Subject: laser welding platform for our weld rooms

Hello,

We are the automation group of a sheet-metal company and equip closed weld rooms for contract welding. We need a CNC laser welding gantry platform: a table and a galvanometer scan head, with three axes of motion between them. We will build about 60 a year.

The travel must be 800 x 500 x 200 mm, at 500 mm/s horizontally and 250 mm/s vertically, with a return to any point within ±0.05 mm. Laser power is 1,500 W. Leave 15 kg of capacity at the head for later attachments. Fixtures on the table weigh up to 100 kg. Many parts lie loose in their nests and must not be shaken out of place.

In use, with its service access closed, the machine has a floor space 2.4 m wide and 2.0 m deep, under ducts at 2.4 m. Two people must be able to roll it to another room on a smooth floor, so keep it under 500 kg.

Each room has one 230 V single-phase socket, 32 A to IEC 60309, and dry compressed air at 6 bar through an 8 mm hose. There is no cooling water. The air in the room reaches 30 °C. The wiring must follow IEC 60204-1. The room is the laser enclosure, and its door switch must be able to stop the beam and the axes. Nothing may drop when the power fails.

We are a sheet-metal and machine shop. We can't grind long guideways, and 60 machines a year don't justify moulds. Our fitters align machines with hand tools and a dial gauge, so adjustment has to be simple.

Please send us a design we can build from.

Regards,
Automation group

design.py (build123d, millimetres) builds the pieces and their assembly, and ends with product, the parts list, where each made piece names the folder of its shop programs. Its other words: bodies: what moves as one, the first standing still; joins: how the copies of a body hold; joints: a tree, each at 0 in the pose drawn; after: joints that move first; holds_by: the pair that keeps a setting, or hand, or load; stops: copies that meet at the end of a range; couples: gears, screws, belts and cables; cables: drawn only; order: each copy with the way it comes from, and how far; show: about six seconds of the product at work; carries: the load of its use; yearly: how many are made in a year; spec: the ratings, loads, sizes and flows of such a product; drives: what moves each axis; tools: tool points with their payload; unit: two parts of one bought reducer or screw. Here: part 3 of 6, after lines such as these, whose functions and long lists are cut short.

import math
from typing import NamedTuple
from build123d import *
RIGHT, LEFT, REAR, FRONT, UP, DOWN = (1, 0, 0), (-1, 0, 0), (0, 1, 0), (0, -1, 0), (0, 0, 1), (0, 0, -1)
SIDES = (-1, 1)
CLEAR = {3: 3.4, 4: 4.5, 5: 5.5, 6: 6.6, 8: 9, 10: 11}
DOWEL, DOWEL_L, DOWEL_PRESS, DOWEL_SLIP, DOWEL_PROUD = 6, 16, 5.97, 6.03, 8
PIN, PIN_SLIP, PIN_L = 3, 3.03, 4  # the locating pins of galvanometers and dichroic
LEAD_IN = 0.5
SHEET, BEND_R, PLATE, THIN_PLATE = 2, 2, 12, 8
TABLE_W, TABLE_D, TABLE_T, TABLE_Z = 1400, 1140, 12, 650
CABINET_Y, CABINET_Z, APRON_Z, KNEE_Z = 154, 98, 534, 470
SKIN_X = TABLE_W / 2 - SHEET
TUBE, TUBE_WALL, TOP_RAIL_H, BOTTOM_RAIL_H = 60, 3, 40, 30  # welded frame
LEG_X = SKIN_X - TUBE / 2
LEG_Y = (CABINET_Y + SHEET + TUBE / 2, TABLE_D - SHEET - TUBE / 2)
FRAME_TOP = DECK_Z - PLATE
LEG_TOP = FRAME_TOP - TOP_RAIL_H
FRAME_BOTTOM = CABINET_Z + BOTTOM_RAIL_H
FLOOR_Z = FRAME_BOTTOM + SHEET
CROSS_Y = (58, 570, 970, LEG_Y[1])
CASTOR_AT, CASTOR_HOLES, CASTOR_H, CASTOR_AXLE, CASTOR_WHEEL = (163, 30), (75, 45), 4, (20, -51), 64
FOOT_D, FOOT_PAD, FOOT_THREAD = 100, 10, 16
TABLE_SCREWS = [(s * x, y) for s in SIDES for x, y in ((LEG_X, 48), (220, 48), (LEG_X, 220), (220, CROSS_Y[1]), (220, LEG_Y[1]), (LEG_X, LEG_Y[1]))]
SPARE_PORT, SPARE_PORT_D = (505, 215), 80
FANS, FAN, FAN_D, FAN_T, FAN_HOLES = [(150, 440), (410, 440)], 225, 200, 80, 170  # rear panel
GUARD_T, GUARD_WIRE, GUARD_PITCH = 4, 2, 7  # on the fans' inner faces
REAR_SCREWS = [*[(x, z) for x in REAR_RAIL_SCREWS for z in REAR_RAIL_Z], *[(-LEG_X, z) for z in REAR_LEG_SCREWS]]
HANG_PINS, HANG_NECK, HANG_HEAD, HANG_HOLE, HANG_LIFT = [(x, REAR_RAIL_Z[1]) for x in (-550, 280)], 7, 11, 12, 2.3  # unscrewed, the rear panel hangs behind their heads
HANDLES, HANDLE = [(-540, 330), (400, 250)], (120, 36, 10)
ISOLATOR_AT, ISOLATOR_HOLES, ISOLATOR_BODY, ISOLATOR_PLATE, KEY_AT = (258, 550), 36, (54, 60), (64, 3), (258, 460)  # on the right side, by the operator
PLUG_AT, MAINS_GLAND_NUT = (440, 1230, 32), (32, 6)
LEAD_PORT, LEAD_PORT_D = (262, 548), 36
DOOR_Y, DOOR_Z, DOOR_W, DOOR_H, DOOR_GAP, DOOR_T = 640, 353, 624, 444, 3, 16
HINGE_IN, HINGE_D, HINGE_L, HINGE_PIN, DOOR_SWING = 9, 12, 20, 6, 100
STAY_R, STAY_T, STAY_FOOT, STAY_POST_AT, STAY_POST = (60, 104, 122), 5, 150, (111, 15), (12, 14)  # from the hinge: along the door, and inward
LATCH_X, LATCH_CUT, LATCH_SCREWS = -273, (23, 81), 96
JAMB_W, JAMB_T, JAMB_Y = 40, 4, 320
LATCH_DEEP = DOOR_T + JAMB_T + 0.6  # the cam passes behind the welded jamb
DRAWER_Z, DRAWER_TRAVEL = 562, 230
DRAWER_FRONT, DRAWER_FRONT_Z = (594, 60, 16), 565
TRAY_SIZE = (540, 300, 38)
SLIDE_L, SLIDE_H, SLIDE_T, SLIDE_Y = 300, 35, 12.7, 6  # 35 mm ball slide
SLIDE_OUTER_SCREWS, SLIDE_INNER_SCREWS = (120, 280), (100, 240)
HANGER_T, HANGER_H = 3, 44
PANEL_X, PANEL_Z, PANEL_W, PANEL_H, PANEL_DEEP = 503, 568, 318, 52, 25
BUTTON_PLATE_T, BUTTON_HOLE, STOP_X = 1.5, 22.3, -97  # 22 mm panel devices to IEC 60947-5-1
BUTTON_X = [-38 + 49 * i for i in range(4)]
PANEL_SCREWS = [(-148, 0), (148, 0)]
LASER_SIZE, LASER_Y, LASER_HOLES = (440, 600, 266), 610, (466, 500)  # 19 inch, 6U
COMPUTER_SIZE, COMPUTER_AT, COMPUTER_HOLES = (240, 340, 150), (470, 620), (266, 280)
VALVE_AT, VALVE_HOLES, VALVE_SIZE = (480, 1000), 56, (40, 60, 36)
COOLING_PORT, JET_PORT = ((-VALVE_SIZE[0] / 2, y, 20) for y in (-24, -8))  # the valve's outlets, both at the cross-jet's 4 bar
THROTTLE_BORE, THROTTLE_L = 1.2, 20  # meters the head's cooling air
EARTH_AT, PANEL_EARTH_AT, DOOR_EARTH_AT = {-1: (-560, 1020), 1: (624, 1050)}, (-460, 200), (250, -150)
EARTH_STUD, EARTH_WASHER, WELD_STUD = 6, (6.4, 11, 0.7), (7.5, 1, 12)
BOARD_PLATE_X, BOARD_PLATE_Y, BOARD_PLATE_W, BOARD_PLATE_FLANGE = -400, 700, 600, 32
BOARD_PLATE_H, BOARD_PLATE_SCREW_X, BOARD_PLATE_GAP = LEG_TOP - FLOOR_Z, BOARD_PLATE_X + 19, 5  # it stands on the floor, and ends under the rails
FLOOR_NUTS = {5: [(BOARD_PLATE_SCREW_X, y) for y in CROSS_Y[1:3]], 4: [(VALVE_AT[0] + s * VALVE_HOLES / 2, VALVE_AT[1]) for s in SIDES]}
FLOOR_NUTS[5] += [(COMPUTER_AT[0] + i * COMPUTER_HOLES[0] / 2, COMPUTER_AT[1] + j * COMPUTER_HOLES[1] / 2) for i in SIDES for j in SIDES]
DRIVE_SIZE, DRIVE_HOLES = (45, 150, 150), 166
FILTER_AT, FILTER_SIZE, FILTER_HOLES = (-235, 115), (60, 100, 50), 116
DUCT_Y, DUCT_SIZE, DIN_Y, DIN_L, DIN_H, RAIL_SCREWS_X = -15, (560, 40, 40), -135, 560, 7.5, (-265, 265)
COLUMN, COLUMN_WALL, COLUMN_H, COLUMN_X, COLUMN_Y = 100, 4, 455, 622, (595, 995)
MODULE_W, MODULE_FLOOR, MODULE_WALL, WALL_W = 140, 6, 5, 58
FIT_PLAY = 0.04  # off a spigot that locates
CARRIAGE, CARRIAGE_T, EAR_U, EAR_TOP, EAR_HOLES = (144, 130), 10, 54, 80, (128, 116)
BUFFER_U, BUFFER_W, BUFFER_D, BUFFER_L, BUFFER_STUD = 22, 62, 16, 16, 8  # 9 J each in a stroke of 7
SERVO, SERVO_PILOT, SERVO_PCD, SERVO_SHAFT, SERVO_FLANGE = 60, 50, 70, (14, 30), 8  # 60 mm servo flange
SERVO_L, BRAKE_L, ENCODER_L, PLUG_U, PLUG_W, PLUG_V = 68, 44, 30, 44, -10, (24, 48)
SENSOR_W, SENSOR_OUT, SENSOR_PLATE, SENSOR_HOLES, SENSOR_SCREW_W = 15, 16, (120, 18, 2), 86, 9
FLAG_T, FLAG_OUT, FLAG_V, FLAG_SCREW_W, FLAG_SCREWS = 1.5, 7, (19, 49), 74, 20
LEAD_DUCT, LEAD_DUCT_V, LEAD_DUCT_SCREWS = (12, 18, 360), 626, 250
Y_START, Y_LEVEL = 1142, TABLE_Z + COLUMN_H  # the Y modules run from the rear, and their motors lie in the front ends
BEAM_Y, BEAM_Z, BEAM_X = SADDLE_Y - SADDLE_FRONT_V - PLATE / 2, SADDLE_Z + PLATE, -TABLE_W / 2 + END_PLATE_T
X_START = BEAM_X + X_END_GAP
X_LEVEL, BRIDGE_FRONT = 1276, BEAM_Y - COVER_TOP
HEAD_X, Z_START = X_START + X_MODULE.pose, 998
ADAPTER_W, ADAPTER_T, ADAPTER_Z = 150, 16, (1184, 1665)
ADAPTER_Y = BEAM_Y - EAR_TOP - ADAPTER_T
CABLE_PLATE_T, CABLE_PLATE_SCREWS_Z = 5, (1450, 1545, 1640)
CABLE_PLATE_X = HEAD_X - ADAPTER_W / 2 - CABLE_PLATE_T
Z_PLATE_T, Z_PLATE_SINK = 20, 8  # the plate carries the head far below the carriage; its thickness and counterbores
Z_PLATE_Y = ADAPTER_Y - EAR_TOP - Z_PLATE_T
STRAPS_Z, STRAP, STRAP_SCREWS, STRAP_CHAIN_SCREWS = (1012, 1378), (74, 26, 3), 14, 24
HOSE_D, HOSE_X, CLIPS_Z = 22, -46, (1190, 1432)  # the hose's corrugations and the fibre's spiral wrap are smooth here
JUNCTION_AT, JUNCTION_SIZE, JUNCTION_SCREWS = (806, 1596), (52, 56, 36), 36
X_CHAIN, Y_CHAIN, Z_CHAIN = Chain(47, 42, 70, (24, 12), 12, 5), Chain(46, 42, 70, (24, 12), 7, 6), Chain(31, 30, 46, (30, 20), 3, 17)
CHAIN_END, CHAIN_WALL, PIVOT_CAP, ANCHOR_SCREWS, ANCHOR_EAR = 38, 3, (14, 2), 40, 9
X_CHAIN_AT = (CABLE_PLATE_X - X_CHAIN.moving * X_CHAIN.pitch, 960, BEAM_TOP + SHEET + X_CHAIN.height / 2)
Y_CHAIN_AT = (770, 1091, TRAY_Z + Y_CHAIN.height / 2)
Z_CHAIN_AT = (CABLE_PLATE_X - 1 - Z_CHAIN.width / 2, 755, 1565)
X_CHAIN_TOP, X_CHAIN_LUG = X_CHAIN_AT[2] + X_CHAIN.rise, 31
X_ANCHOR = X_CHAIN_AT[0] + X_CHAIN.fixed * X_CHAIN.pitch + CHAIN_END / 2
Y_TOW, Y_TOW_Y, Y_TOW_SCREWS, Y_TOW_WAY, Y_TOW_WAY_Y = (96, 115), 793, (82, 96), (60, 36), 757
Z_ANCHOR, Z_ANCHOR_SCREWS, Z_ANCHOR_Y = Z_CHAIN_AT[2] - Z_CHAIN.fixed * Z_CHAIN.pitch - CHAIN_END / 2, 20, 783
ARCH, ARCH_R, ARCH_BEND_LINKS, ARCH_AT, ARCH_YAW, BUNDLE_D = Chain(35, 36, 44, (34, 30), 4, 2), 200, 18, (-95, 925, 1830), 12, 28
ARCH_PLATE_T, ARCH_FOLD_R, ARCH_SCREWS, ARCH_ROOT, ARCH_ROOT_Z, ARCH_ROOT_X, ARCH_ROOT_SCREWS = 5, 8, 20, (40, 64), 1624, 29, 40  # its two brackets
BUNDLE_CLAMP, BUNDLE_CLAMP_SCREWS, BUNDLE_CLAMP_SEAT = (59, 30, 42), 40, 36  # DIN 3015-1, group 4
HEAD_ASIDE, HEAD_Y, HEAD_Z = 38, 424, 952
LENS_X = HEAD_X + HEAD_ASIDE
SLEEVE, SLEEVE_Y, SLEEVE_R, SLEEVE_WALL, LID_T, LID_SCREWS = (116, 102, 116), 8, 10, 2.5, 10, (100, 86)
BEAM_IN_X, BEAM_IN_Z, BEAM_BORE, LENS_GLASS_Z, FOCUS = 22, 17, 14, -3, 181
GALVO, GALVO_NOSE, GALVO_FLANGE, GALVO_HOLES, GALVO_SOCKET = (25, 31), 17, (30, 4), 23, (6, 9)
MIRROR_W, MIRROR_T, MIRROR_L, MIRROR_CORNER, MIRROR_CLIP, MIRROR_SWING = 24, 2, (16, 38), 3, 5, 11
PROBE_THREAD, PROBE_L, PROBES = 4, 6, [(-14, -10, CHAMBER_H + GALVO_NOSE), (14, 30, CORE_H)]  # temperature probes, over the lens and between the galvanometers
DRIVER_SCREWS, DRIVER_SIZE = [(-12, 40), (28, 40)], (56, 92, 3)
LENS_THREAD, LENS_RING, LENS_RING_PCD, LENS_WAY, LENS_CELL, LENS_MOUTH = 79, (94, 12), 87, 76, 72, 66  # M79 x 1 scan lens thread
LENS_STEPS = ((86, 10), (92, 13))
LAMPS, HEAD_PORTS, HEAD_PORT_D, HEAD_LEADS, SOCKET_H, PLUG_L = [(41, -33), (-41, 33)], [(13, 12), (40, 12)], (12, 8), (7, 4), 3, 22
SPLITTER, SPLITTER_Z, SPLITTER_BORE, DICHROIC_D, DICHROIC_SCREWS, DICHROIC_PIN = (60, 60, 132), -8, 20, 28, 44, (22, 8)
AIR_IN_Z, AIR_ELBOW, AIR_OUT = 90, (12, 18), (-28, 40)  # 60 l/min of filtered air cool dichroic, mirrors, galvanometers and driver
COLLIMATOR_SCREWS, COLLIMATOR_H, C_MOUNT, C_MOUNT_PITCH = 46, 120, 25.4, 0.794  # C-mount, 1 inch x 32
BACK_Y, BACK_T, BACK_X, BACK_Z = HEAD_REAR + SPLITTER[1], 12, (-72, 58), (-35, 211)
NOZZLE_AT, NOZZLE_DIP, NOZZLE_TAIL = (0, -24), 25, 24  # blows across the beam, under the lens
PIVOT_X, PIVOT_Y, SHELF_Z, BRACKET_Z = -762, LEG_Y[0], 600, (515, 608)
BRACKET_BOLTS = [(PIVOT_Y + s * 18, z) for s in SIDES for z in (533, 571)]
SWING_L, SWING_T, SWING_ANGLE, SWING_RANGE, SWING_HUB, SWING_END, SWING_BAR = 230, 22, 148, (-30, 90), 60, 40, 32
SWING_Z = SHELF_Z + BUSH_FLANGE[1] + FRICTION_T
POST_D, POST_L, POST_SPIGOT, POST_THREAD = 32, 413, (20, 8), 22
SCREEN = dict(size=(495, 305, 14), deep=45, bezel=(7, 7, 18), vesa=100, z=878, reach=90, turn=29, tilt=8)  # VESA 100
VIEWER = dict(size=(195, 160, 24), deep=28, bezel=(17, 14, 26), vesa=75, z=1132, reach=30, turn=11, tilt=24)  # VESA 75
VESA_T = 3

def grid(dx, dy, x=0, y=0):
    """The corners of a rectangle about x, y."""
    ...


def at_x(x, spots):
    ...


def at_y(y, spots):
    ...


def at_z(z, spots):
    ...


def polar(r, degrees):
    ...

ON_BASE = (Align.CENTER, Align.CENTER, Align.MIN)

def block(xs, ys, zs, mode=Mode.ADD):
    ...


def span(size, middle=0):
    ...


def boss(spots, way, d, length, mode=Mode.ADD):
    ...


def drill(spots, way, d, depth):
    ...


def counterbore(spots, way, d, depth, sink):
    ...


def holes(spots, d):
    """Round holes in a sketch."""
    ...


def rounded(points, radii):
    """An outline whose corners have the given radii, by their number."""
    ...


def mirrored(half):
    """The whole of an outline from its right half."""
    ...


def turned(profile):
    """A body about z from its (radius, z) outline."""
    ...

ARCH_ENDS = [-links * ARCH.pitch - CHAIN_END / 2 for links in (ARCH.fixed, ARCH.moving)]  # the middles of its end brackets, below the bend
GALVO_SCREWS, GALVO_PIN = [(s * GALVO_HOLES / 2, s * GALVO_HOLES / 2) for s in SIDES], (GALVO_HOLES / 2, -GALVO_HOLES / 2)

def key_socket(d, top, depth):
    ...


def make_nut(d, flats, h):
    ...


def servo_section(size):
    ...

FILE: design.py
def make_servo_rotor():
    d, out = SERVO_SHAFT
    with BuildPart() as part:
        turned([(0, -out), (d / 2 - LEAD_IN, -out), (d / 2, LEAD_IN - out), (d / 2, 14.05), (15, 14.05), (15, 57.95), (d / 2, 57.95), (d / 2, SERVO_L - 0.5), (0, SERVO_L - 0.5)])
    return part.part


def make_servo_end(length, size):
    """Brake and encoder, behind the stator."""
    with BuildPart() as part:
        extrude(servo_section(size), length)
    return part.part


def make_buffer():
    r = BUFFER_D / 2
    with BuildPart() as part:
        turned([(0, -BUFFER_STUD), (2.5, -BUFFER_STUD), (2.5, 0), (r - 2, 0), (r, 4), (r, BUFFER_L - 4), (r - 2, BUFFER_L), (0, BUFFER_L)])
    return part.part


def make_limit_sensor():
    """Its slotted plate lies against the module's side at x = 0; its own slot is open upward."""
    long, high, t = SENSOR_PLATE
    with BuildPart() as part:
        with BuildSketch(Plane.YZ):
            with Locations((0, SENSOR_W - 3)):
                Rectangle(long, high)
            with Locations(*[(v, SENSOR_SCREW_W) for v in span(SENSOR_HOLES)]):
                SlotOverall(22, CLEAR[3], mode=Mode.SUBTRACT)
        extrude(amount=t)
        block((t, SENSOR_OUT), span(12), (SENSOR_W - 6, SENSOR_W + 18))
        block((t, t + 3), span(26), span(12, SENSOR_W))
        block(span(5, (CARRIAGE[0] - MODULE_W + FLAG_T) / 2 + FLAG_OUT), span(12), (SENSOR_W + 7, SENSOR_W + 18), Mode.SUBTRACT)
    return part.part


def make_lead_duct():
    """Against the module's side at x = 0."""
    out, high, long = LEAD_DUCT
    with BuildPart() as part:
        block((0, out), span(long), (0, high))
        block((1, out - 1), span(long), (1, high - 1), Mode.SUBTRACT)
        for x, d in ((0, CLEAR[3]), (out - 1, 6.5)):
            drill([(x, v, SENSOR_SCREW_W) for v in span(LEAD_DUCT_SCREWS)], RIGHT, d, 1)
    return part.part


# ================================================================ bought: drag chains
def chain_pins(c):
    """The moving part's pins: one link of the fixed run, the half turn bulging toward -x, the moving run."""
    r = c.rise / 2
    bend = [(x, r + y) for x, y in (polar(r, -90 - 36 * i) for i in range(6))]
    return [(c.pitch, 0), *bend, *[(c.pitch * (i + 1), c.rise) for i in range(c.moving)]]


def fixed_pins(c):
    return [(c.pitch * (i + 1), 0) for i in range(c.fixed)]


X_RUN_CAPS, X_LOOP_CAPS = fixed_pins(X_CHAIN)[1:-1], chain_pins(X_CHAIN)[2:-1]


def chain_links(c, pins, capped=()):
    """Side bands, pivot discs and cross bars; z is across."""
    links = [Location(((a[0] + b[0]) / 2, (a[1] + b[1]) / 2), math.degrees(math.atan2(b[1] - a[1], b[0] - a[0]))) for a, b in zip(pins, pins[1:])]
    length = [math.dist(a, b) for a, b in zip(pins, pins[1:])]
    with BuildSketch() as band:
        for link, long in zip(links, length):
            with Locations(link):
                Rectangle(long, c.height)
        with Locations(*pins[1:-1]):
            Circle(c.height / 2 - 0.2)
    with BuildSketch() as discs:
        with Locations(*pins[1:-1]):
            Circle(c.height / 2 - 1)
        if capped:
            holes(capped, PIVOT_CAP[0])
    with BuildSketch() as bars:
        with Locations(*links):
            with Locations((0, c.height / 2 - CHAIN_WALL / 2)):
                Rectangle(c.bars[0], CHAIN_WALL)
            with Locations((0, CHAIN_WALL / 2 - c.height / 2)):
                Rectangle(c.bars[1], CHAIN_WALL)
    half, disc = c.width / 2, PIVOT_CAP[1]
    with BuildPart() as part:
        for s in SIDES:
            extrude(Plane.XY.offset(s * (half - disc)) * band.sketch, CHAIN_WALL, dir=(0, 0, -s))
            extrude(Plane.XY.offset(s * half) * discs.sketch, disc, dir=(0, 0, -s))
        extrude(bars.sketch, half - disc, both=True)
    return part.part


def chain_end(c, x, y):
    block((x, x + CHAIN_END), span(c.height, y), span(c.width))
    block((x, x + CHAIN_END), span(c.height - 2 * CHAIN_WALL, y), span(c.width - 10), Mode.SUBTRACT)

def make_x_chain_run():
    c = X_CHAIN
    with BuildPart() as part:
        add(chain_links(c, fixed_pins(c), X_RUN_CAPS))
        chain_end(c, c.fixed * c.pitch, 0)
        spots = [(X_ANCHOR - X_CHAIN_AT[0], -c.height / 2, z) for z in span(ANCHOR_SCREWS)]
        drill(spots, REAR, CLEAR[5], CHAIN_WALL)
        drill([(x, 0, z) for x, _, z in spots], REAR, 12, c.height)
    return part.part


def make_x_chain_loop():
    c = X_CHAIN
    lug = c.moving * c.pitch + CABLE_PLATE_T
    with BuildPart() as part:
        add(chain_links(c, chain_pins(c), X_LOOP_CAPS))
        for s in SIDES:
            block((lug, lug + 10), (c.rise + s * c.height / 2, c.rise + s * (X_CHAIN_LUG + 7)), span(24))
        chain_end(c, c.moving * c.pitch, c.rise)
        drill([(lug, y, 0) for y in span(2 * X_CHAIN_LUG, c.rise)], RIGHT, 5, 10)
    return part.part


def make_y_chain_run():
    c = Y_CHAIN
    x = c.fixed * c.pitch + CHAIN_END / 2
    with BuildPart() as part:
        add(chain_links(c, fixed_pins(c)))
        block(span(20, x), (-c.height / 2, CHAIN_WALL - c.height / 2), span(c.width + 2 * ANCHOR_EAR + 12))
        chain_end(c, c.fixed * c.pitch, 0)
        drill([(x, -c.height / 2, z) for z in span(c.width + 2 * ANCHOR_EAR)], REAR, CLEAR[5], CHAIN_WALL)
    return part.part


def make_y_chain_loop():
    c = Y_CHAIN
    x, top = Y_CHAIN_AT[1] - Y_TOW_Y, BEAM_Z - Y_CHAIN_AT[2]
    with BuildPart() as part:
        add(chain_links(c, chain_pins(c)))
        chain_end(c, c.moving * c.pitch, c.rise)
        block(span(Y_TOW[1], x), (c.rise + c.height / 2, top), span(Y_TOW[0]))
        block(span(Y_TOW_WAY[1], Y_CHAIN_AT[1] - Y_TOW_WAY_Y), (c.rise + c.height / 2, top), span(Y_TOW_WAY[0]), Mode.SUBTRACT)
        drill(at_y(top, grid(*Y_TOW_SCREWS[::-1], x, 0)), FRONT, 5, 12)
    return part.part


def make_z_chain_run():
    c = Z_CHAIN
    x, y, side = Z_CHAIN_AT[2] - Z_ANCHOR, Z_CHAIN_AT[1] - Z_ANCHOR_Y, Z_CHAIN_AT[0] - CABLE_PLATE_X
    with BuildPart() as part:
        add(chain_links(c, fixed_pins(c)))
        block(span(CHAIN_END, x), (y - 7, -c.height / 2), (side, side + 12))
        chain_end(c, c.fixed * c.pitch, 0)
        drill([(a, y, side) for a in span(Z_ANCHOR_SCREWS, x)], UP, 4, 12)
    return part.part


def make_z_chain_loop():
    c = Z_CHAIN
    face = Z_CHAIN_AT[1] - Z_PLATE_Y
    with BuildPart() as part:
        add(chain_links(c, chain_pins(c)))
        chain_end(c, c.moving * c.pitch, c.rise)
        for z in STRAPS_Z:
            block(span(20, Z_CHAIN_AT[2] - z), (c.rise + c.height / 2, face), span(c.width - 4))
            drill([(Z_CHAIN_AT[2] - z, face, a) for a in span(STRAP_CHAIN_SCREWS)], FRONT, 4, 6)
    return part.part


def arch_end(end):
    """An end bracket, whose clamp grips the bundle."""
    x, y, c = 2 * ARCH_R * end, ARCH_ENDS[end], ARCH
    block(span(c.height, x), span(CHAIN_END, y), span(c.width))
    drill([(x, y - CHAIN_END / 2, 0)], REAR, BUNDLE_D, CHAIN_END)
    drill([(x, k, -c.width / 2) for k in span(ARCH_SCREWS, y)], UP, 5, 7.5)


def make_fibre_arch_run():
    with BuildPart() as part:
        add(chain_links(ARCH, [(0, -ARCH.pitch * i) for i in range(ARCH.fixed, 0, -1)]))
        arch_end(0)
    return part.part


def make_fibre_arch():
    bend = [(ARCH_R + x, y) for x, y in (polar(ARCH_R, 180 - 180 * i / ARCH_BEND_LINKS) for i in range(ARCH_BEND_LINKS + 1))]
    with BuildPart() as part:
        add(chain_links(ARCH, [(0, -ARCH.pitch), *bend, *[(2 * ARCH_R, -ARCH.pitch * (i + 1)) for i in range(ARCH.moving)]]))
        arch_end(1)
    return part.part


def make_bundle_clamp():
    """Its two halves are drawn as one"""
    long, wide, high = BUNDLE_CLAMP
    with BuildPart() as part:
        Box(long, wide, high, align=ON_BASE)
        drill([(0, -wide / 2, high / 2)], REAR, BUNDLE_D, wide)
        counterbore([(x, 0, high) for x in span(BUNDLE_CLAMP_SCREWS)], DOWN, 6, high, high - BUNDLE_CLAMP_SEAT)
    return part.part


def make_hose_clip():
    with BuildPart() as part:
        with BuildSketch(Plane.XZ):
            with Locations((-20, HOSE_D / 2 + 2)):
                Circle(HOSE_D / 2 + 2)
            with Locations((-20, 0)):
                Rectangle(26, 2, align=Align.MIN)
            holes([(-20, HOSE_D / 2 + 2)], HOSE_D + 1)
        extrude(amount=5, both=True)
        drill([(0, 0, 0)], UP, CLEAR[4], 2)
    return part.part


def make_junction_box():
    with BuildPart() as part:
        with BuildSketch():
            RectangleRounded(*JUNCTION_SIZE[:2], 4)
        extrude(amount=JUNCTION_SIZE[2])
        chamfer(part.faces().sort_by(Axis.Z)[-1].edges(), 2)
        drill([(0, y, 0) for y in span(JUNCTION_SCREWS)], UP, 4, 8)
    return part.part


# ================================================================ bought: optics
def make_galvanometer():
    """The shaft points to -z. Its maker sets the mirror to the pin in the flange."""
    (d, long), (flange, t), (socket, wide) = GALVO, GALVO_FLANGE, GALVO_SOCKET
    with BuildPart() as part:
        boss([(0, 0, 0)], UP, d - FIT_PLAY, GALVO_NOSE)
        with BuildSketch(Plane.XY.offset(GALVO_NOSE)):
            RectangleRounded(flange, flange, 2)
            holes(GALVO_SCREWS, CLEAR[3])
        extrude(amount=t)
        boss([(0, 0, GALVO_NOSE)], UP, d - 3, long - GALVO_NOSE)
        block((-flange / 2, 0), span(wide), (long - socket, long))
        boss([(*GALVO_PIN, GALVO_NOSE)], DOWN, PIN, PIN_L)
        drill([(0, 0, 0)], UP, 4.06, long)
        drill([(0, 0, 5)], UP, 8.4, 20)
    return part.part


def scan_mirror(long):
    """The galvanometer's rotor, clip and mirror; the mirror's face is y = 0 and looks along y."""
    with BuildPart() as part:
        turned([(0, -MIRROR_CLIP), (4, -MIRROR_CLIP), (4, -1), (2, -1), (2, 5.05), (4, 5.05), (4, 24.95), (2, 24.95), (2, 30), (0, 30)])
        with BuildSketch(Plane.XZ) as glass:
            with Locations((0, -MIRROR_CLIP - long / 2)):
                Rectangle(MIRROR_W, long)
            chamfer(glass.vertices(), MIRROR_CORNER)
        extrude(amount=MIRROR_T)
    return part.part


def make_scan_mirror():
    return scan_mirror(MIRROR_L[0])


def make_long_scan_mirror():
    return scan_mirror(MIRROR_L[1])


def make_galvo_driver():
    w, h, t = DRIVER_SIZE
    with BuildPart() as part:
        block((-t, 0), span(w, 7), (4, 4 + h))
        for z in (10, 72):
            block((-12, -t), span(w - 12, 7), (z, z + 18))
        drill(at_x(0, DRIVER_SCREWS), LEFT, CLEAR[3], t)
    return part.part


def make_temperature_probe():
    with BuildPart() as part:
        with BuildSketch():
            RegularPolygon(3.5, 6, major_radius=False)
        extrude(amount=PROBE_L)
        boss([(0, 0, 0)], DOWN, PROBE_THREAD, PROBE_L)
    return part.part


def make_field_lens():
    """Its glasses are drawn as one with the barrel"""
    (neck, neck_h), (hood, hood_h) = LENS_STEPS
    low, glass = -neck_h - hood_h, LENS_GLASS_Z + LID_T + LENS_RING[1]
    with BuildPart() as part:
        turned([(0, glass), (LENS_MOUTH / 2, glass), (LENS_MOUTH / 2, glass + 2), (LENS_CELL / 2, glass + 2), (LENS_CELL / 2, 9), (LENS_THREAD / 2, 9), (LENS_THREAD / 2, 0), (neck / 2, 0), (neck / 2, -neck_h), (hood / 2 - 2, -neck_h), (hood / 2, -neck_h - 2), (hood / 2, low + 2), (hood / 2 - 2, low), (38, low), (38, low + 3), (40, low + 3), (40, low + 6.4), (0, low + 6.4)])
    return part.part


def make_collimator():
    with BuildPart() as part:
        with BuildSketch():
            RectangleRounded(56, 56, 5)
            holes(grid(COLLIMATOR_SCREWS, COLLIMATOR_SCREWS), CLEAR[4])
        extrude(amount=8)
        turned([(0, -6), (SPLITTER_BORE / 2 - 0.02, -6), (SPLITTER_BORE / 2 - 0.02, 0), (24, 0), (24, 60), (22, 64), (22, 84), (17, 90), (17, COLLIMATOR_H), (0, COLLIMATOR_H)])
        drill([(0, 0, -6)], UP, 16, 60)
    return part.part


def make_dichroic():
    """A drawer with the beam splitter's coated face on its axis, at 45 degrees; it goes in along -z, and its pin lets it in one way only."""
    reach = SPLITTER[0] / 2
    with BuildPart() as part:
        with BuildSketch():
            SlotOverall(DICHROIC_SCREWS + 10, DICHROIC_D + 6)
            holes([(x, 0) for x in span(DICHROIC_SCREWS)], CLEAR[3])
        extrude(amount=4)
        boss([(0, 0, 0)], DOWN, DICHROIC_D - FIT_PLAY, reach - 13)
        boss([(*DICHROIC_PIN, 0)], DOWN, PIN, PIN_L)
        with Locations(Location((0, 0, -reach), 45)):
            Box(25, 2, 26, align=(Align.CENTER, Align.MAX, Align.CENTER))
    return part.part


def make_camera():
    with BuildPart() as part:
        turned([(0, -8), (C_MOUNT / 2, -8), (C_MOUNT / 2, 0), (15, 0), (15, 30), (13, 30), (13, 38), (0, 38)])
        block(span(29), span(29), (38, 72))
    return part.part


def make_gas_nozzle():
    """The cross-jet that keeps spatter and fume off the lens; its thread and hose tail point to -z."""
    ball, (reach, dip) = (0, 0, 12), polar(1, NOZZLE_DIP)
    with BuildPart() as part:
        turned([(0, -NOZZLE_TAIL), (2.5, -NOZZLE_TAIL), (2.5, -BACK_T), (4, -BACK_T), (4, 0), (7, 0), (7, 14), (5, 16), (0, 16)])
        boss([ball], (0, -dip, reach), 6, 24)
        drill([ball], (0, -dip, reach), 2.5, 24)
        drill([(0, 0, -NOZZLE_TAIL)], UP, 3.4, NOZZLE_TAIL + ball[2] + 1)
    return part.part


def make_air_elbow():
    """Its thread points to -z, its hose tail to y."""
    out, tail = AIR_ELBOW
    with BuildPart() as part:
        boss([(0, 0, -5)], UP, 5, 5)
        boss([(0, 0, 0)], UP, 10, out + 5)
        boss([(0, 0, out)], REAR, 6, tail)
        drill([(0, 0, -5)], UP, 3, out + 7.5)
        drill([(0, 0, out)], REAR, 4, tail)
    return part.part


def make_air_vent():
    with BuildPart() as part:
        add(make_nut(7, 12, 3))
        turned([(0, 2.5), (4, 2.5), (4, -7), (2.5, -7), (2.5, 0), (0, 0)])
    return part.part


def make_head_socket(d):
    """Screwed into a lid whose face is z = 0; the notch keys its plug."""
    with BuildPart() as part:
        add(make_nut(d - 3, d + 2, SOCKET_H))
        boss([(0, 0, 0)], DOWN, d, LID_T - 1)
        block((0, d / 2 - 0.7), span(1.5), (0, SOCKET_H), Mode.SUBTRACT)
    return part.part


def make_head_plug(d):
    with BuildPart() as part:
        turned([(0, 0), (d / 2 - 1.55, 0), (d / 2 - 1.55, SOCKET_H), (d / 2, SOCKET_H), (d / 2, PLUG_L / 2), (d / 2 - 1.5, PLUG_L), (0, PLUG_L)])
        block((0, d / 2 - 0.8), span(1.4), (0, SOCKET_H))
    return part.part


def make_spot_lamp():
    with BuildPart() as part:
        turned([(0, -9), (3, -9), (3, 0), (5, 0), (5, 14), (4, 18), (0, 18)])
    return part.part


# ================================================================ bought: cabinet hardware
def make_levelling_foot():
    r = FOOT_D / 2
    with BuildPart() as part:
        turned([(0, FOOT_PAD), (r, FOOT_PAD), (r, FOOT_PAD + 10), (r - 8, FOOT_PAD + 18), (16, FOOT_PAD + 38), (13, FOOT_PAD + 46), (FOOT_THREAD / 2, FOOT_PAD + 48), (FOOT_THREAD / 2, 130), (0, 130)])
    return part.part


def make_castor_fork():
    (x, z), (dx, dy) = CASTOR_AXLE, CASTOR_HOLES
    with BuildPart() as part:
        with BuildSketch():
            RectangleRounded(dx + 16, dy + 16, 6)
            holes(grid(dx, dy), CLEAR[6])
        extrude(amount=-CASTOR_H)
        boss([(0, 0, -CASTOR_H)], DOWN, 50, 12)
        for s in SIDES:
            with BuildSketch(Plane.XZ.offset(s * 18)):
                Polygon((-18, -12), (18, -12), (x + 10, z), (x + 5, z - 8), (x - 7, z - 8), align=None)
            extrude(amount=s * 4)
        boss([(x, -22, z)], REAR, 10, 44)
    return part.part


def make_castor_wheel():
    r = CASTOR_WHEEL / 2
    with BuildPart() as part:
        turned([(5, -18), (9, -18), (9, -16), (r - 2, -16), (r, -14), (r, 14), (r - 2, 16), (9, 16), (9, 18), (5, 18)])
    return part.part


def make_hinge_socket():
    with BuildPart() as part:
        Cylinder(HINGE_D / 2, HINGE_L, align=ON_BASE)
        drill([(0, 0, HINGE_L)], DOWN, HINGE_PIN + 0.1, 15)
    return part.part


def make_hinge_leaf():
    with BuildPart() as part:
        boss([(0, 0, HINGE_L - 14)], UP, HINGE_PIN, 14)
        boss([(0, 0, HINGE_L)], UP, HINGE_D, 30)
        block((0, HINGE_IN - SHEET), span(8), (HINGE_L + 1, HINGE_L + 30))
    return part.part


def make_latch():
    """Flush swing-handle lock; the door's outer face is z = 0."""
    with BuildPart() as part:
        with BuildSketch():
            RectangleRounded(32, LATCH_SCREWS + 18, 10)
        extrude(amount=-6)
        with BuildSketch(Plane.XY.offset(-6)):
            RectangleRounded(22, 90, 6)
            RectangleRounded(19, 87, 4.5, mode=Mode.SUBTRACT)
        extrude(amount=2, mode=Mode.SUBTRACT)
        block(span(LATCH_CUT[0] - 1), span(LATCH_CUT[1] - 1), (0, LATCH_DEEP))
        drill([(0, 0, 2)], UP, 8.1, LATCH_DEEP)
        drill([(0, y, 0) for y in span(LATCH_SCREWS)], DOWN, 4, 5)
    return part.part


def make_latch_cam():
    with BuildPart() as part:
        boss([(0, 0, 2.1)], UP, 8, LATCH_DEEP)
        with BuildSketch(Plane.XY.offset(LATCH_DEEP + 0.05)):
            with Locations((-17, 0)):
                SlotCenterToCenter(34, 18)
        extrude(amount=3)
    return part.part


def make_slide_outer():
    """From the hanger's face at x = 0 toward -x."""
    with BuildPart() as part:
        block((-10, 0), (0, SLIDE_L), span(SLIDE_H))
        block((-10, -6), (0, SLIDE_L - 3), span(20.1), Mode.SUBTRACT)
        block((-8.5, -6), (0, SLIDE_L - 3), span(SLIDE_H - 6), Mode.SUBTRACT)
        drill([(0, y, 0) for y in SLIDE_OUTER_SCREWS], LEFT, 4, 6)
    return part.part


def make_slide_inner():
    with BuildPart() as part:
        block((-SLIDE_T, -6.05), (0, SLIDE_L - 3), span(20))
        block((-8.45, -6.05), (0, SLIDE_L - 3), span(SLIDE_H - 6.1))
        drill([(-SLIDE_T, y, 0) for y in SLIDE_INNER_SCREWS], RIGHT, 4, 6)
    return part.part


def make_port_cap():
    with BuildPart() as part:
        turned([(0, 13), (48, 13), (51, 10), (51, 0), (SPARE_PORT_D / 2 - 0.3, 0), (SPARE_PORT_D / 2 - 0.3, -11), (37, -11), (37, 10), (0, 10)])
    return part.part


# ================================================================ bought: controls
def make_push_button():
    with BuildPart() as part:
        turned([(0, -34), (9, -34), (9, -20), (11, -20), (11, 0), (12.5, 0), (12.5, 1.5), (10.5, 3), (9, 3), (9, 2), (7, 2), (7, 3), (0, 3)])
    return part.part


def make_stop_button():
    with BuildPart() as part:
        turned([(0, -40), (10, -40), (10, -20), (11, -20), (11, 0), (14.5, 0), (14.5, 9), (9, 9), (9, 15), (18, 17), (19, 24), (15, 29), (0, 31)])
    return part.part


def make_keyboard():
    with BuildPart() as part:
        block(span(440), span(135), (0, 14))
        with Locations((0, 0, 14)):
            with GridLocations(38, 24, 11, 5):
                Box(35, 20, 5, align=ON_BASE)
    return part.part


def make_mouse():
    with BuildPart() as part:
        for z, size, y in ((0, (56, 31), 0), (12, (58, 32), 0), (26, (44, 25), -5), (35, (16, 9), -10)):
            with BuildSketch(Plane.XY.offset(z)):
                with Locations((0, y)):
                    Ellipse(size[1], size[0])
        loft()
    return part.part


def monitor_tilt(m):
    """A monitor's front face, from its post."""
    return Pos(0, -m["reach"], 0) * Rot(-m["tilt"], 0, 0)


def screen_area(m):
    (w, h, _), (side, top, bottom) = m["size"], m["bezel"]
    return span(w - 2 * side), (bottom - h / 2, h / 2 - top)


def make_monitor(m):
    """The front face is y = 0."""
    w, h, t = m["size"]
    xs, zs = screen_area(m)
    with BuildPart() as part:
        with BuildSketch(Plane.XZ):
            RectangleRounded(w, h, 5)
        extrude(amount=-t)
        for y, size in ((t, (0.8 * w, 0.8 * h)), (m["deep"], (0.6 * w, 0.65 * h))):
            with BuildSketch(Plane.XZ.offset(-y)):
                RectangleRounded(*size, 8)
        loft()
        block(xs, (0, 3), zs, Mode.SUBTRACT)
        drill(at_y(m["deep"], grid(m["vesa"], m["vesa"])), FRONT, 4, 10)
        if m is VIEWER:
            boss([(-54 + 18 * i, 0, 13 - h / 2) for i in range(7)], FRONT, 7, 1)
    return part.part


def make_screen(m):
    (left, right), (low, top) = screen_area(m)
    with BuildPart() as part:
        block((left + 1, right - 1), (1, 3), (low + 1, top - 1))
    return part.part


def make_vesa_mount(m):
    """A slit clamp on the post and a tilted plate; the upper mount caps the post. Clamp screw and tilt joint are not drawn"""
    drop = SWING_Z + SWING_T + POST_L - m["z"]
    clamp = span(56) if m is SCREEN else (drop - 60, drop + 8)
    with BuildPart() as part:
        boss([(0, 0, clamp[0])], UP, POST_D + 8, clamp[1] - clamp[0])
        with Locations(monitor_tilt(m)):
            block(span(m["vesa"] + 16), (m["deep"], m["deep"] + VESA_T), span(m["vesa"] + 16))
            block(span(30), (m["deep"], m["deep"] + 26), (-20, 20) if m is SCREEN else (-80, 10))
            drill(at_y(m["deep"], grid(m["vesa"], m["vesa"])), REAR, CLEAR[4], VESA_T)
        drill([(0, 0, clamp[0] - 10)], UP, POST_D, 80 if m is SCREEN else 70)
        block(span(2), (0, POST_D), (clamp[0], clamp[0] + 56), Mode.SUBTRACT)
    return part.part


def make_cased_unit(size, tabs, tab_holes, d, fins=0):
    """A cased unit on z = 0 with a fixing plate, and ribs on its top."""
    w, h, deep = size
    with BuildPart() as part:
        block(span(w), span(h), (0, deep))
        block(span(tabs[0]), span(tabs[1]), (0, SHEET))
        drill(at_z(0, tab_holes), UP, CLEAR[d], SHEET)
        if fins:
            with Locations((0, 0, deep)):
                with GridLocations(1, 0.8 * h / fins, 1, fins):
                    Box(0.7 * w, 0.4 * h / fins, 4, mode=Mode.SUBTRACT)
    return part.part


def make_laser_source():
    return make_cased_unit(LASER_SIZE, (LASER_HOLES[0] + 20, LASER_SIZE[1]), grid(*LASER_HOLES), 6, 12)


def make_computer():
    return make_cased_unit(COMPUTER_SIZE, (COMPUTER_HOLES[0] + 18, COMPUTER_SIZE[1]), grid(*COMPUTER_HOLES), 5, 10)


def make_servo_drive():
    return make_cased_unit(DRIVE_SIZE, (DRIVE_SIZE[0], DRIVE_HOLES + 14), [(0, y) for y in span(DRIVE_HOLES)], 4, 5)


def make_mains_filter():
    return make_cased_unit(FILTER_SIZE, (FILTER_SIZE[0], FILTER_HOLES + 14), [(0, y) for y in span(FILTER_HOLES)], 4)


def make_gas_valve():
    with BuildPart() as part:
        add(make_cased_unit(VALVE_SIZE, (VALVE_HOLES + 12, VALVE_SIZE[1]), [(x, 0) for x in span(VALVE_HOLES)], 4))
        boss([(x, -16, VALVE_SIZE[2]) for x in span(20)], UP, 18, 34)
        boss([(0, 16, VALVE_SIZE[2])], UP, 24, 50)
        drill([COOLING_PORT], RIGHT, 5, 7)
    return part.part


def make_air_throttle():
    """A fixed orifice; its thread points to -z, its hose tail to z."""
    with BuildPart() as part:
        add(make_nut(THROTTLE_BORE, 10, 6))
        turned([(1.5, -5), (2.5, -5), (2.5, 0), (1.5, 0)])
        turned([(2, 6), (3, 6), (3, THROTTLE_L), (2, THROTTLE_L)])
    return part.part


def make_din_rail():
    """Top-hat rail to EN 60715, 35 x 7.5."""
    with BuildPart() as part:
        section = rounded(mirrored([(13.5, 0), (13.5, DIN_H - 1), (17.5, DIN_H - 1), (17.5, DIN_H), (12.5, DIN_H), (12.5, 1)]), {})
        extrude(Plane.YZ * section, DIN_L / 2, both=True)
        drill([(x, 0, 0) for x in RAIL_SCREWS_X], UP, CLEAR[4], 1)
    return part.part


def make_din_unit(size):
    """A device whose foot hooks behind the rail's lips."""
    w, h, deep = size
    with BuildPart() as part:
        block(span(w), span(h), (3, 0.7 * deep))
        block(span(w), span(0.55 * h), (3, deep))
        block(span(w), span(35), (DIN_H - 1, DIN_H), Mode.SUBTRACT)
        block(span(w), span(33.4), (3, DIN_H), Mode.SUBTRACT)
        for y in (-17.5, -20.5):  # frees the spring latch
            block(span(w), (y, y + 1.5), (DIN_H if y > -18 else 3, 22), Mode.SUBTRACT)
    return part.part


def make_wiring_duct():
    long, w, h = DUCT_SIZE
    with BuildPart() as part:
        block(span(long), span(w), (0, h))
        block(span(long), span(w - 4), (2, h), Mode.SUBTRACT)
        with Locations((0, 0, h)):
            with GridLocations(20, 1, 27, 1):
                Box(10, w, 2 * h - 16, mode=Mode.SUBTRACT)
        drill([(x, 0, 0) for x in RAIL_SCREWS_X], UP, CLEAR[4], 2)
    return part.part


def make_fan():
    """Its blades are not drawn"""
    with BuildPart() as part:
        with BuildSketch():
            RectangleRounded(FAN, FAN, 6)
        extrude(amount=FAN_T)
        drill([(0, 0, 0)], UP, FAN_D, FAN_T)
        boss([(0, 0, 12)], UP, 78, FAN_T - 12)
        with BuildSketch(Plane.XY.offset(FAN_T)):
            with PolarLocations(FAN_D / 4, 4, 45):
                Rectangle(FAN_D / 2 + 4, 8)
        extrude(amount=-6)
        for z, way in ((0, UP), (FAN_T, DOWN)):
            drill(at_z(z, grid(FAN_HOLES, FAN_HOLES)), way, 4, 10)
    return part.part


def make_fan_guard():
    with BuildPart() as part:
        with BuildSketch():
            with PolarLocations(0, 2, 45, 180):
                SlotCenterToCenter(FAN_HOLES * math.sqrt(2), 9)
            holes(grid(FAN_HOLES, FAN_HOLES), CLEAR[4])
        extrude(amount=GUARD_WIRE)
        with BuildSketch(Plane.XY.offset(GUARD_WIRE)):
            for r in range(FAN_D // 2 + GUARD_WIRE, GUARD_PITCH, -GUARD_PITCH):
                Circle(r)
                Circle(r - GUARD_WIRE, mode=Mode.SUBTRACT)
        extrude(amount=GUARD_T - GUARD_WIRE)
    return part.part


def make_hanger_pin():
    with BuildPart() as part:
        turned([(0, -12), (2.5, -12), (2.5, 0), (HANG_NECK / 2, 0), (HANG_NECK / 2, 4), (HANG_HEAD / 2, 4), (HANG_HEAD / 2, 7), (0, 7)])
        key_socket(3, 7, 2.5)
    return part.part


def make_panel_handle():
    long, high, d = HANDLE
    with BuildPart() as part:
        with BuildLine(Plane.XZ) as way:
            FilletPolyline((-long / 2, 0), (-long / 2, high), (long / 2, high), (long / 2, 0), radius=d + 2)
        with BuildSketch():
            with Locations((-long / 2, 0)):
                Circle(d / 2)
        sweep(path=way.wire())
        drill([(x, 0, 0) for x in span(long)], UP, 5, 12)
    return part.part


def make_mains_plug():
    """IEC 60309, 32 A; the cord enters at z = 0."""
    r = PLUG_AT[2]
    with BuildPart() as part:
        turned([(0, 0), (14, 0), (17, 28), (r - 4, 60), (r - 4, 100), (r, 102), (r, 112), (r - 4, 114), (r - 4, 158), (r - 6, 158), (r - 6, 118), (0, 118)])
        boss([(*polar(12.5, a), 118) for a in (30, 150, 270)], UP, 6, 36)
    return part.part


def make_isolator():
    """Its body is inside the skin's face at z = 0, its shaft outside."""
    wide, deep = ISOLATOR_BODY
    with BuildPart() as part:
        block(span(wide), span(wide), (0, deep))
        block(span(6), span(6), (-20, 0))
        drill(at_z(0, grid(ISOLATOR_HOLES, ISOLATOR_HOLES)), UP, 4, 10)
    return part.part


def make_isolator_handle():
    wide, t = ISOLATOR_PLATE
    with BuildPart() as part:
        with BuildSketch():
            RectangleRounded(wide, wide, 5)
            holes(grid(ISOLATOR_HOLES, ISOLATOR_HOLES), CLEAR[4])
        extrude(amount=t)
        boss([(0, 0, t)], UP, 40, 12)
        block(span(12), span(54), (t + 12, t + 30))
        block(span(6.1), span(6.1), (0, 20), Mode.SUBTRACT)
        drill([(-6, 20, t + 22)], RIGHT, 7, 12)  # for a padlock
    return part.part


def make_key_switch():
    with BuildPart() as part:
        turned([(0, -40), (10, -40), (10, -20), (11, -20), (11, 0), (14.5, 0), (14.5, 9), (11, 12), (0, 12)])
        block(span(2), span(20), (12, 32))
    return part.part


# ================================================================ where each copy stands, in the order of assembly
PLACES, BODIES, JOINS, ORDER = {}, {"frame": []}, [], []
HERE = Location()
SCREW_KINDS = {"Cap": "ISO4762", "Button": "ISO7380", "Countersunk": "ISO10642"}
SCREWS = {}


def facing(origin, z_dir, x_dir=None):
    return Plane(origin=origin, x_dir=x_dir, z_dir=z_dir).location


def way_in(frame, way):
    """A direction of a sub-assembly's frame, in the product."""
    return [round(v, 6) for v in (frame * Pos(way)).position - frame.position]


def point_in(frame, spot):
    return [round(v, 3) for v in (frame * Pos(spot)).position]


def against(way):
    return tuple(-v for v in way)


def place(piece, places, body):
    taken = PLACES.setdefault(piece, [])
    names = [f"{piece}-{len(taken) + i + 1}" for i in range(len(places))]
    taken += places
    BODIES.setdefault(body, []).extend(names)
    return names


def step(steps, names, way, travel):
    """From a way and a travel, or, with no way, along a list of moves."""
    steps.append({"put": names, "from": list(way), "travel": travel} if way else {"put": names, "path": travel})
    return names


def put(steps, piece, places, way, travel, body="frame"):
    return step(steps, place(piece, places, body), way, travel)


def put_group(steps, name, members, way, travel):
    steps.append({"group": name, "steps": members})
    step(steps, [f"@{name}"], way, travel)


def screw(steps, kind, d, length, frame, spots, way, body="frame", then=()):
    """Screws whose heads bear at the spots and whose shanks point along way."""
    piece = f"{kind} screw M{d}x{length}"
    SCREWS[piece] = f"{SCREW_KINDS[kind]} M{d}x{length}"
    places, out = [frame * facing(spot, against(way)) for spot in spots], way_in(frame, against(way))
    return put(steps, piece, places, None, [[v * (length + 4) for v in out], *then], body) if then else put(steps, piece, places, out, length + 4, body)


def join(firsts, seconds, how):
    """Pair by pair, or each of the firsts to a single second."""
    JOINS.extend([a, b, how] for a, b in zip(firsts, seconds * len(firsts) if len(seconds) == 1 else seconds))


def clinch(steps, d, sheet, frame, spots, way, body="frame"):
    """Nuts pressed into the face of a sheet that looks along way."""
    join(put(steps, f"Clinch nut M{d}", [frame * facing(spot, way) for spot in spots], way_in(frame, way), 10, body), sheet, "press")


def rivet_nuts(steps, d, tubes, spots, way):
    """Into the wall of a tube that looks along way."""
    join(put(steps, f"Rivet nut M{d}", [facing(spot, way) for spot in spots], way, 16), tubes, "stake")


def pin_pair(steps, holders, frame, spots, way, body="frame", proud=DOWEL_PROUD):
    """A round and a diamond pin, pressed into faces that look along way."""
    for piece, spot, holder in zip(("Dowel", "Diamond pin"), spots, holders * 2):
        at = frame * facing(spot, way, Vector(spots[1]) - spots[0]) * Pos(0, 0, proud - DOWEL_L)
        join(put(steps, piece, [at], way_in(frame, way), DOWEL_L + 10, body), [holder], "press")


def flipped(x, y, z, sx, sy):
    """A flat piece turned over so that its x and y point along sx and sy."""
    return facing((x, y, z), (0, 0, sx * sy), (sx, 0, 0))


def door_frame(s):
    return facing((s * TABLE_W / 2, DOOR_Y, DOOR_Z), (-s, 0, 0), REAR)


def door_earth(s):
    return door_frame(s) * Pos(DOOR_EARTH_AT[0], -s * DOOR_EARTH_AT[1], SHEET)


def earth_nut(steps, at, moves, body="frame"):
    """The leads' ring lugs under it are left out"""
    put(steps, "Toothed washer", [at], None, moves, body)
    put(steps, "Earth nut", [at * Pos(0, 0, EARTH_WASHER[2])], None, moves, body)


def hinge_at(s, z):
    return s * (TABLE_W / 2 - HINGE_IN), DOOR_Y + DOOR_W / 2 - HINGE_IN, z


HANDS = {-1: "left", 1: "right"}
PANEL = facing((PANEL_X, SHEET + PANEL_DEEP, PANEL_Z), FRONT, RIGHT)
REAR_WALL = facing((0, TABLE_D, 0), FRONT, RIGHT)
BOARD_PLATE = facing((BOARD_PLATE_X, BOARD_PLATE_Y, FLOOR_Z + BOARD_PLATE_H / 2), LEFT, FRONT)
HANGER_X = TRAY_SIZE[0] / 2 + SLIDE_T
Y_FRAMES = {s: Pos(s * COLUMN_X, Y_START, Y_LEVEL) * Rot(0, 0, 180) for s in SIDES}
X_FRAME = facing((X_START, BEAM_Y, X_LEVEL), FRONT, DOWN)
Z_FRAME = facing((HEAD_X, ADAPTER_Y, Z_START), FRONT, RIGHT)
ADAPTER = facing((HEAD_X, ADAPTER_Y + ADAPTER_T, 0), FRONT, RIGHT)
Z_PLATE = facing((HEAD_X, Z_PLATE_Y + Z_PLATE_T, 0), FRONT, RIGHT)
HEAD = Pos(LENS_X, HEAD_Y, HEAD_Z)
SWING = Pos(PIVOT_X, PIVOT_Y, 0) * Rot(0, 0, SWING_ANGLE)
POST_AT = point_in(SWING, (SWING_L, 0, 0))[:2]

def weld_cabinet(steps):
    """MIG on a level bed; the skins are stitch welded from inside, the pads are milled to one plane, and the whole is powder coated."""
    low, high = CABINET_Z + BOTTOM_RAIL_H / 2, LEG_TOP + TOP_RAIL_H / 2
    front = put(steps, "Bottom cross rail", [Pos(0, LEG_Y[0], low)], UP, 100)
    runners = put(steps, "Bottom runner", [Pos(s * LASER_HOLES[0] / 2, sum(LEG_Y) / 2, low) for s in SIDES], UP, 100)
    rear = put(steps, "Bottom cross rail", [Pos(0, LEG_Y[1], low)], UP, 100)
    front_legs = put(steps, "Front leg", [Pos(s * LEG_X, LEG_Y[0]) for s in SIDES], UP, 100)
    rear_legs = put(steps, "Rear leg", [Pos(s * LEG_X, LEG_Y[1]) for s in SIDES], UP, 100)
    sills = put(steps, "Bottom runner", [Pos(s * LEG_X, sum(LEG_Y) / 2, low) for s in SIDES], UP, 600)
    for a, b in ((runners, front), (runners, rear), (front_legs, front), (rear_legs, rear), (sills, front_legs), (sills, rear_legs)):
        join(a, b, "weld")
    plates = put(steps, "Foot plate", [flipped(s * LEG_X, y, CABINET_Z - PLATE / 2, -s, k) for y, k in zip(LEG_Y, (1, -1)) for s in SIDES], DOWN, 50)
    join(plates, front_legs + rear_legs, "weld")
    join(plates, front * 2 + rear * 2, "weld")
    rivet_nuts(steps, 6, [runner for runner in runners for _ in SIDES], at_z(FRAME_BOTTOM, grid(*LASER_HOLES, 0, LASER_Y)), UP)
    rivet_nuts(steps, 6, front_legs[:1], at_x(-SKIN_X, BRACKET_BOLTS), LEFT)
    floor_steps = []
    floor = put(floor_steps, "Cabinet floor", [Pos(0, 0, FRAME_BOTTOM)], UP, 50)
    for d, spots in FLOOR_NUTS.items():
        clinch(floor_steps, d, floor, HERE, at_z(FRAME_BOTTOM, spots), DOWN)
    join(put(floor_steps, "Earth stud", [Pos(*spot, FRAME_BOTTOM) for spot in EARTH_AT.values()], DOWN, 30), floor, "press")
    put_group(steps, "floor", floor_steps, UP, 600)
    join(front + rear + sills, floor, "weld")
    jambs = put(steps, "Door jamb", [Pos(s * (TABLE_W / 2 - DOOR_T - JAMB_T / 2), JAMB_Y, FRAME_BOTTOM) for s in SIDES], UP, 500)
    rails = put(steps, "Top side rail", [Pos(s * LEG_X, (CROSS_Y[0] + LEG_Y[1]) / 2, high) for s in SIDES], UP, 100)
    crosses = put(steps, "Top cross rail", [Pos(0, y, high) for y in CROSS_Y], UP, 100)
    for a, b in ((jambs, sills), (jambs, rails), (rails, front_legs), (rails, rear_legs), (crosses, rails[:1]), (crosses, rails[1:])):
        join(a, b, "weld")
    behind = [rear_legs[0] if x == -LEG_X else crosses[-1] if z > LEG_TOP else rear[0] for x, z in REAR_SCREWS + HANG_PINS]
    rivet_nuts(steps, 5, behind, at_y(TABLE_D - SHEET, REAR_SCREWS + HANG_PINS), REAR)
    join(put(steps, "Plate tab", [Pos(BOARD_PLATE_X + SHEET, y, LEG_TOP) for y in CROSS_Y[1:3]], REAR, 650), crosses[1:3], "weld")
    join(rear + crosses[-1:] + rear_legs[1:], put(steps, "Inlet plate", [REAR_WALL], REAR, 30), "weld")
    pads = put(steps, "Table pad", [Pos(x, y, FRAME_TOP) for x, y in TABLE_SCREWS], UP, 50)
    join(pads, [rails[x > 0] if abs(x) == LEG_X else min(zip(CROSS_Y, crosses), key=lambda c: abs(c[0] - y))[1] for x, y in TABLE_SCREWS], "weld")
    pads = put(steps, "Column pad", [Pos(s * COLUMN_X, y, FRAME_TOP) for y in COLUMN_Y for s in SIDES], UP, 50)
    join(pads, rails * 2, "weld")
    join(pads, [c for c in crosses[1:3] for _ in SIDES], "weld")
    hangers = put(steps, "Slide hanger", [facing((s * (HANGER_X + HANGER_T / 2), SLIDE_Y, LEG_TOP), RIGHT, REAR) for s in SIDES], FRONT, 650)
    join(hangers, crosses[:1], "weld")
    join(hangers, crosses[1:2], "weld")
    skin_steps, recess_steps = [], []
    skin = put(skin_steps, "Front skin", [HERE], FRONT, 200)
    recess = put(recess_steps, "Button recess", [PANEL], REAR, 50)
    clinch(recess_steps, 3, recess, PANEL, at_z(0, PANEL_SCREWS), DOWN)
    put_group(skin_steps, "button recess", recess_steps, REAR, 200)
    join(recess, skin, "weld")
    put_group(steps, "front skin", skin_steps, FRONT, 200)
    join(front_legs + front, skin, "weld")
    for s, sill, rail in zip(SIDES, sills, rails):
        hand = HANDS[s]
        leaves = []
        for z, way, carrier in ((FRAME_BOTTOM, UP, sill), (LEG_TOP, DOWN, rail)):
            at = [facing(hinge_at(s, z), way, (s, 0, 0))]
            socket, leaf = step(steps, place("Hinge socket", at, "frame") + place("Hinge leaf", at, f"{hand} door"), (s, 0, 0), 60)
            join([socket], [carrier], "weld")
            leaves.append(leaf)
        side = put(steps, f"{hand.title()} skin", [facing((s * (SKIN_X + SHEET / 2) - SHEET / 2, 0, 0), RIGHT, REAR)], (s, 0, 0), 50)
        join([sill, rail, *skin], side, "weld")
        door_steps = []
        door = put(door_steps, "Door", [door_frame(s)], (s, 0, 0), 50, f"{hand} door")
        join(put(door_steps, "Weld stud", [door_earth(s)], (-s, 0, 0), 20, f"{hand} door"), door, "weld")
        put_group(steps, f"{hand} door", door_steps, (s, 0, 0), 50)
        join(leaves, door, "weld")
        x, y, _ = hinge_at(s, 0)
        join(put(steps, "Stay post", [Pos(x - s * STAY_POST_AT[1], y - STAY_POST_AT[0], FRAME_BOTTOM)], None, [[0, 0, 30], [-s * 180, 0, 0], [0, 400, 0]]), [sill], "weld")
        at = facing((x, y, DOOR_Z - DOOR_H / 2 + SHEET + STAY_T / 2), (0, 0, -s), FRONT)
        join(put(steps, "Door stay", [at], None, [[0, 0, 40], [-s * 200, 0, 0], [0, 450, 0]], f"{hand} door"), door, "weld")


def fit_cabinet(steps):
    under = CABINET_Z - PLATE
    for s in SIDES:
        for y, k in zip(LEG_Y, (1, -1)):
            foot_steps, at = [], Pos(s * LEG_X, y)
            step(foot_steps, place("Levelling foot", [at], "frame") + place("Foot pad", [at], "frame"), UP, 20)
            put(foot_steps, "Foot nut", [at * Pos(0, 0, under - 14.8)], UP, 80)
            put_group(steps, f"foot {s} {k}", foot_steps, DOWN, 60)
            at = Pos(s * (LEG_X - CASTOR_AT[0]), y + k * CASTOR_AT[1], under)
            step(steps, place("Castor fork", [at], "frame") + place("Castor wheel", [at * facing((CASTOR_AXLE[0], 0, CASTOR_AXLE[1]), REAR)], "frame"), DOWN, 30)
            screw(steps, "Cap", 6, 14, at, at_z(-CASTOR_H, grid(*CASTOR_HOLES)), UP)
        hand, at = HANDS[s], door_frame(s) * Pos(LATCH_X, 0)
        put(steps, "Door latch", [at], (s, 0, 0), 40, f"{hand} door")
        screw(steps, "Button", 4, 6, at, [(0, y, SHEET) for y in span(LATCH_SCREWS)], DOWN, f"{hand} door", [[-s * 100, 0, 0], [0, 0, 400]])
        put(steps, "Latch cam", [at], None, [[-s * 110, 0, 0], [0, 0, 400]], f"{hand} cam")
    at = facing((-TABLE_W / 2, *LEAD_PORT), LEFT)
    join(put(steps, "Lead grommet", [at], LEFT, 20), ["Left skin-1"], "snap")

    plate_steps = []
    put(plate_steps, "Button plate", [PANEL * Pos(0, 0, SHEET)], FRONT, 40)
    for piece, xs in (("Stop button", [STOP_X]), ("Push button", BUTTON_X)):
        spots = [PANEL * Pos(x, 0, SHEET + BUTTON_PLATE_T) for x in xs]
        put(plate_steps, piece, spots, FRONT, 50)
        put(plate_steps, "Button nut", [spot * Pos(0, 0, -BUTTON_PLATE_T - 5) for spot in spots], REAR, 50)
    put_group(steps, "buttons", plate_steps, FRONT, 80)
    screw(steps, "Button", 3, 6, PANEL, at_z(SHEET + BUTTON_PLATE_T, PANEL_SCREWS), DOWN)

    for s in SIDES:
        at = [flipped(s * HANGER_X, SLIDE_Y, DRAWER_Z, s, 1)]
        step(steps, place("Slide channel", at, "frame") + place("Slide runner", at, "drawer"), FRONT, 330)
        screw(steps, "Button", 4, 8, HERE, [(s * (HANGER_X + HANGER_T), SLIDE_Y + y, DRAWER_Z) for y in SLIDE_OUTER_SCREWS], (-s, 0, 0))
    drawer_steps, tray_y = [], SHEET - DRAWER_FRONT[2] + TRAY_SIZE[1] / 2
    tray = put(drawer_steps, "Drawer tray", [Pos(0, tray_y, DRAWER_Z - TRAY_SIZE[2] / 2)], UP, 50, "drawer")
    join(put(drawer_steps, "Drawer front", [facing((0, -DRAWER_FRONT[2], DRAWER_FRONT_Z), REAR, RIGHT)], FRONT, 40, "drawer"), tray, "weld")
    put_group(steps, "drawer", drawer_steps, FRONT, 330)
    for s in SIDES:
        screw(steps, "Button", 4, 6, HERE, [(s * (TRAY_SIZE[0] / 2 - SHEET), SLIDE_Y + y, DRAWER_Z) for y in SLIDE_INNER_SCREWS], (s, 0, 0), "drawer", [[0, 0, 130]])
    join(put(steps, "Keyboard", [Pos(0, 180, DRAWER_Z - TRAY_SIZE[2] / 2 + SHEET)], UP, 130, "drawer"), tray, "rests")
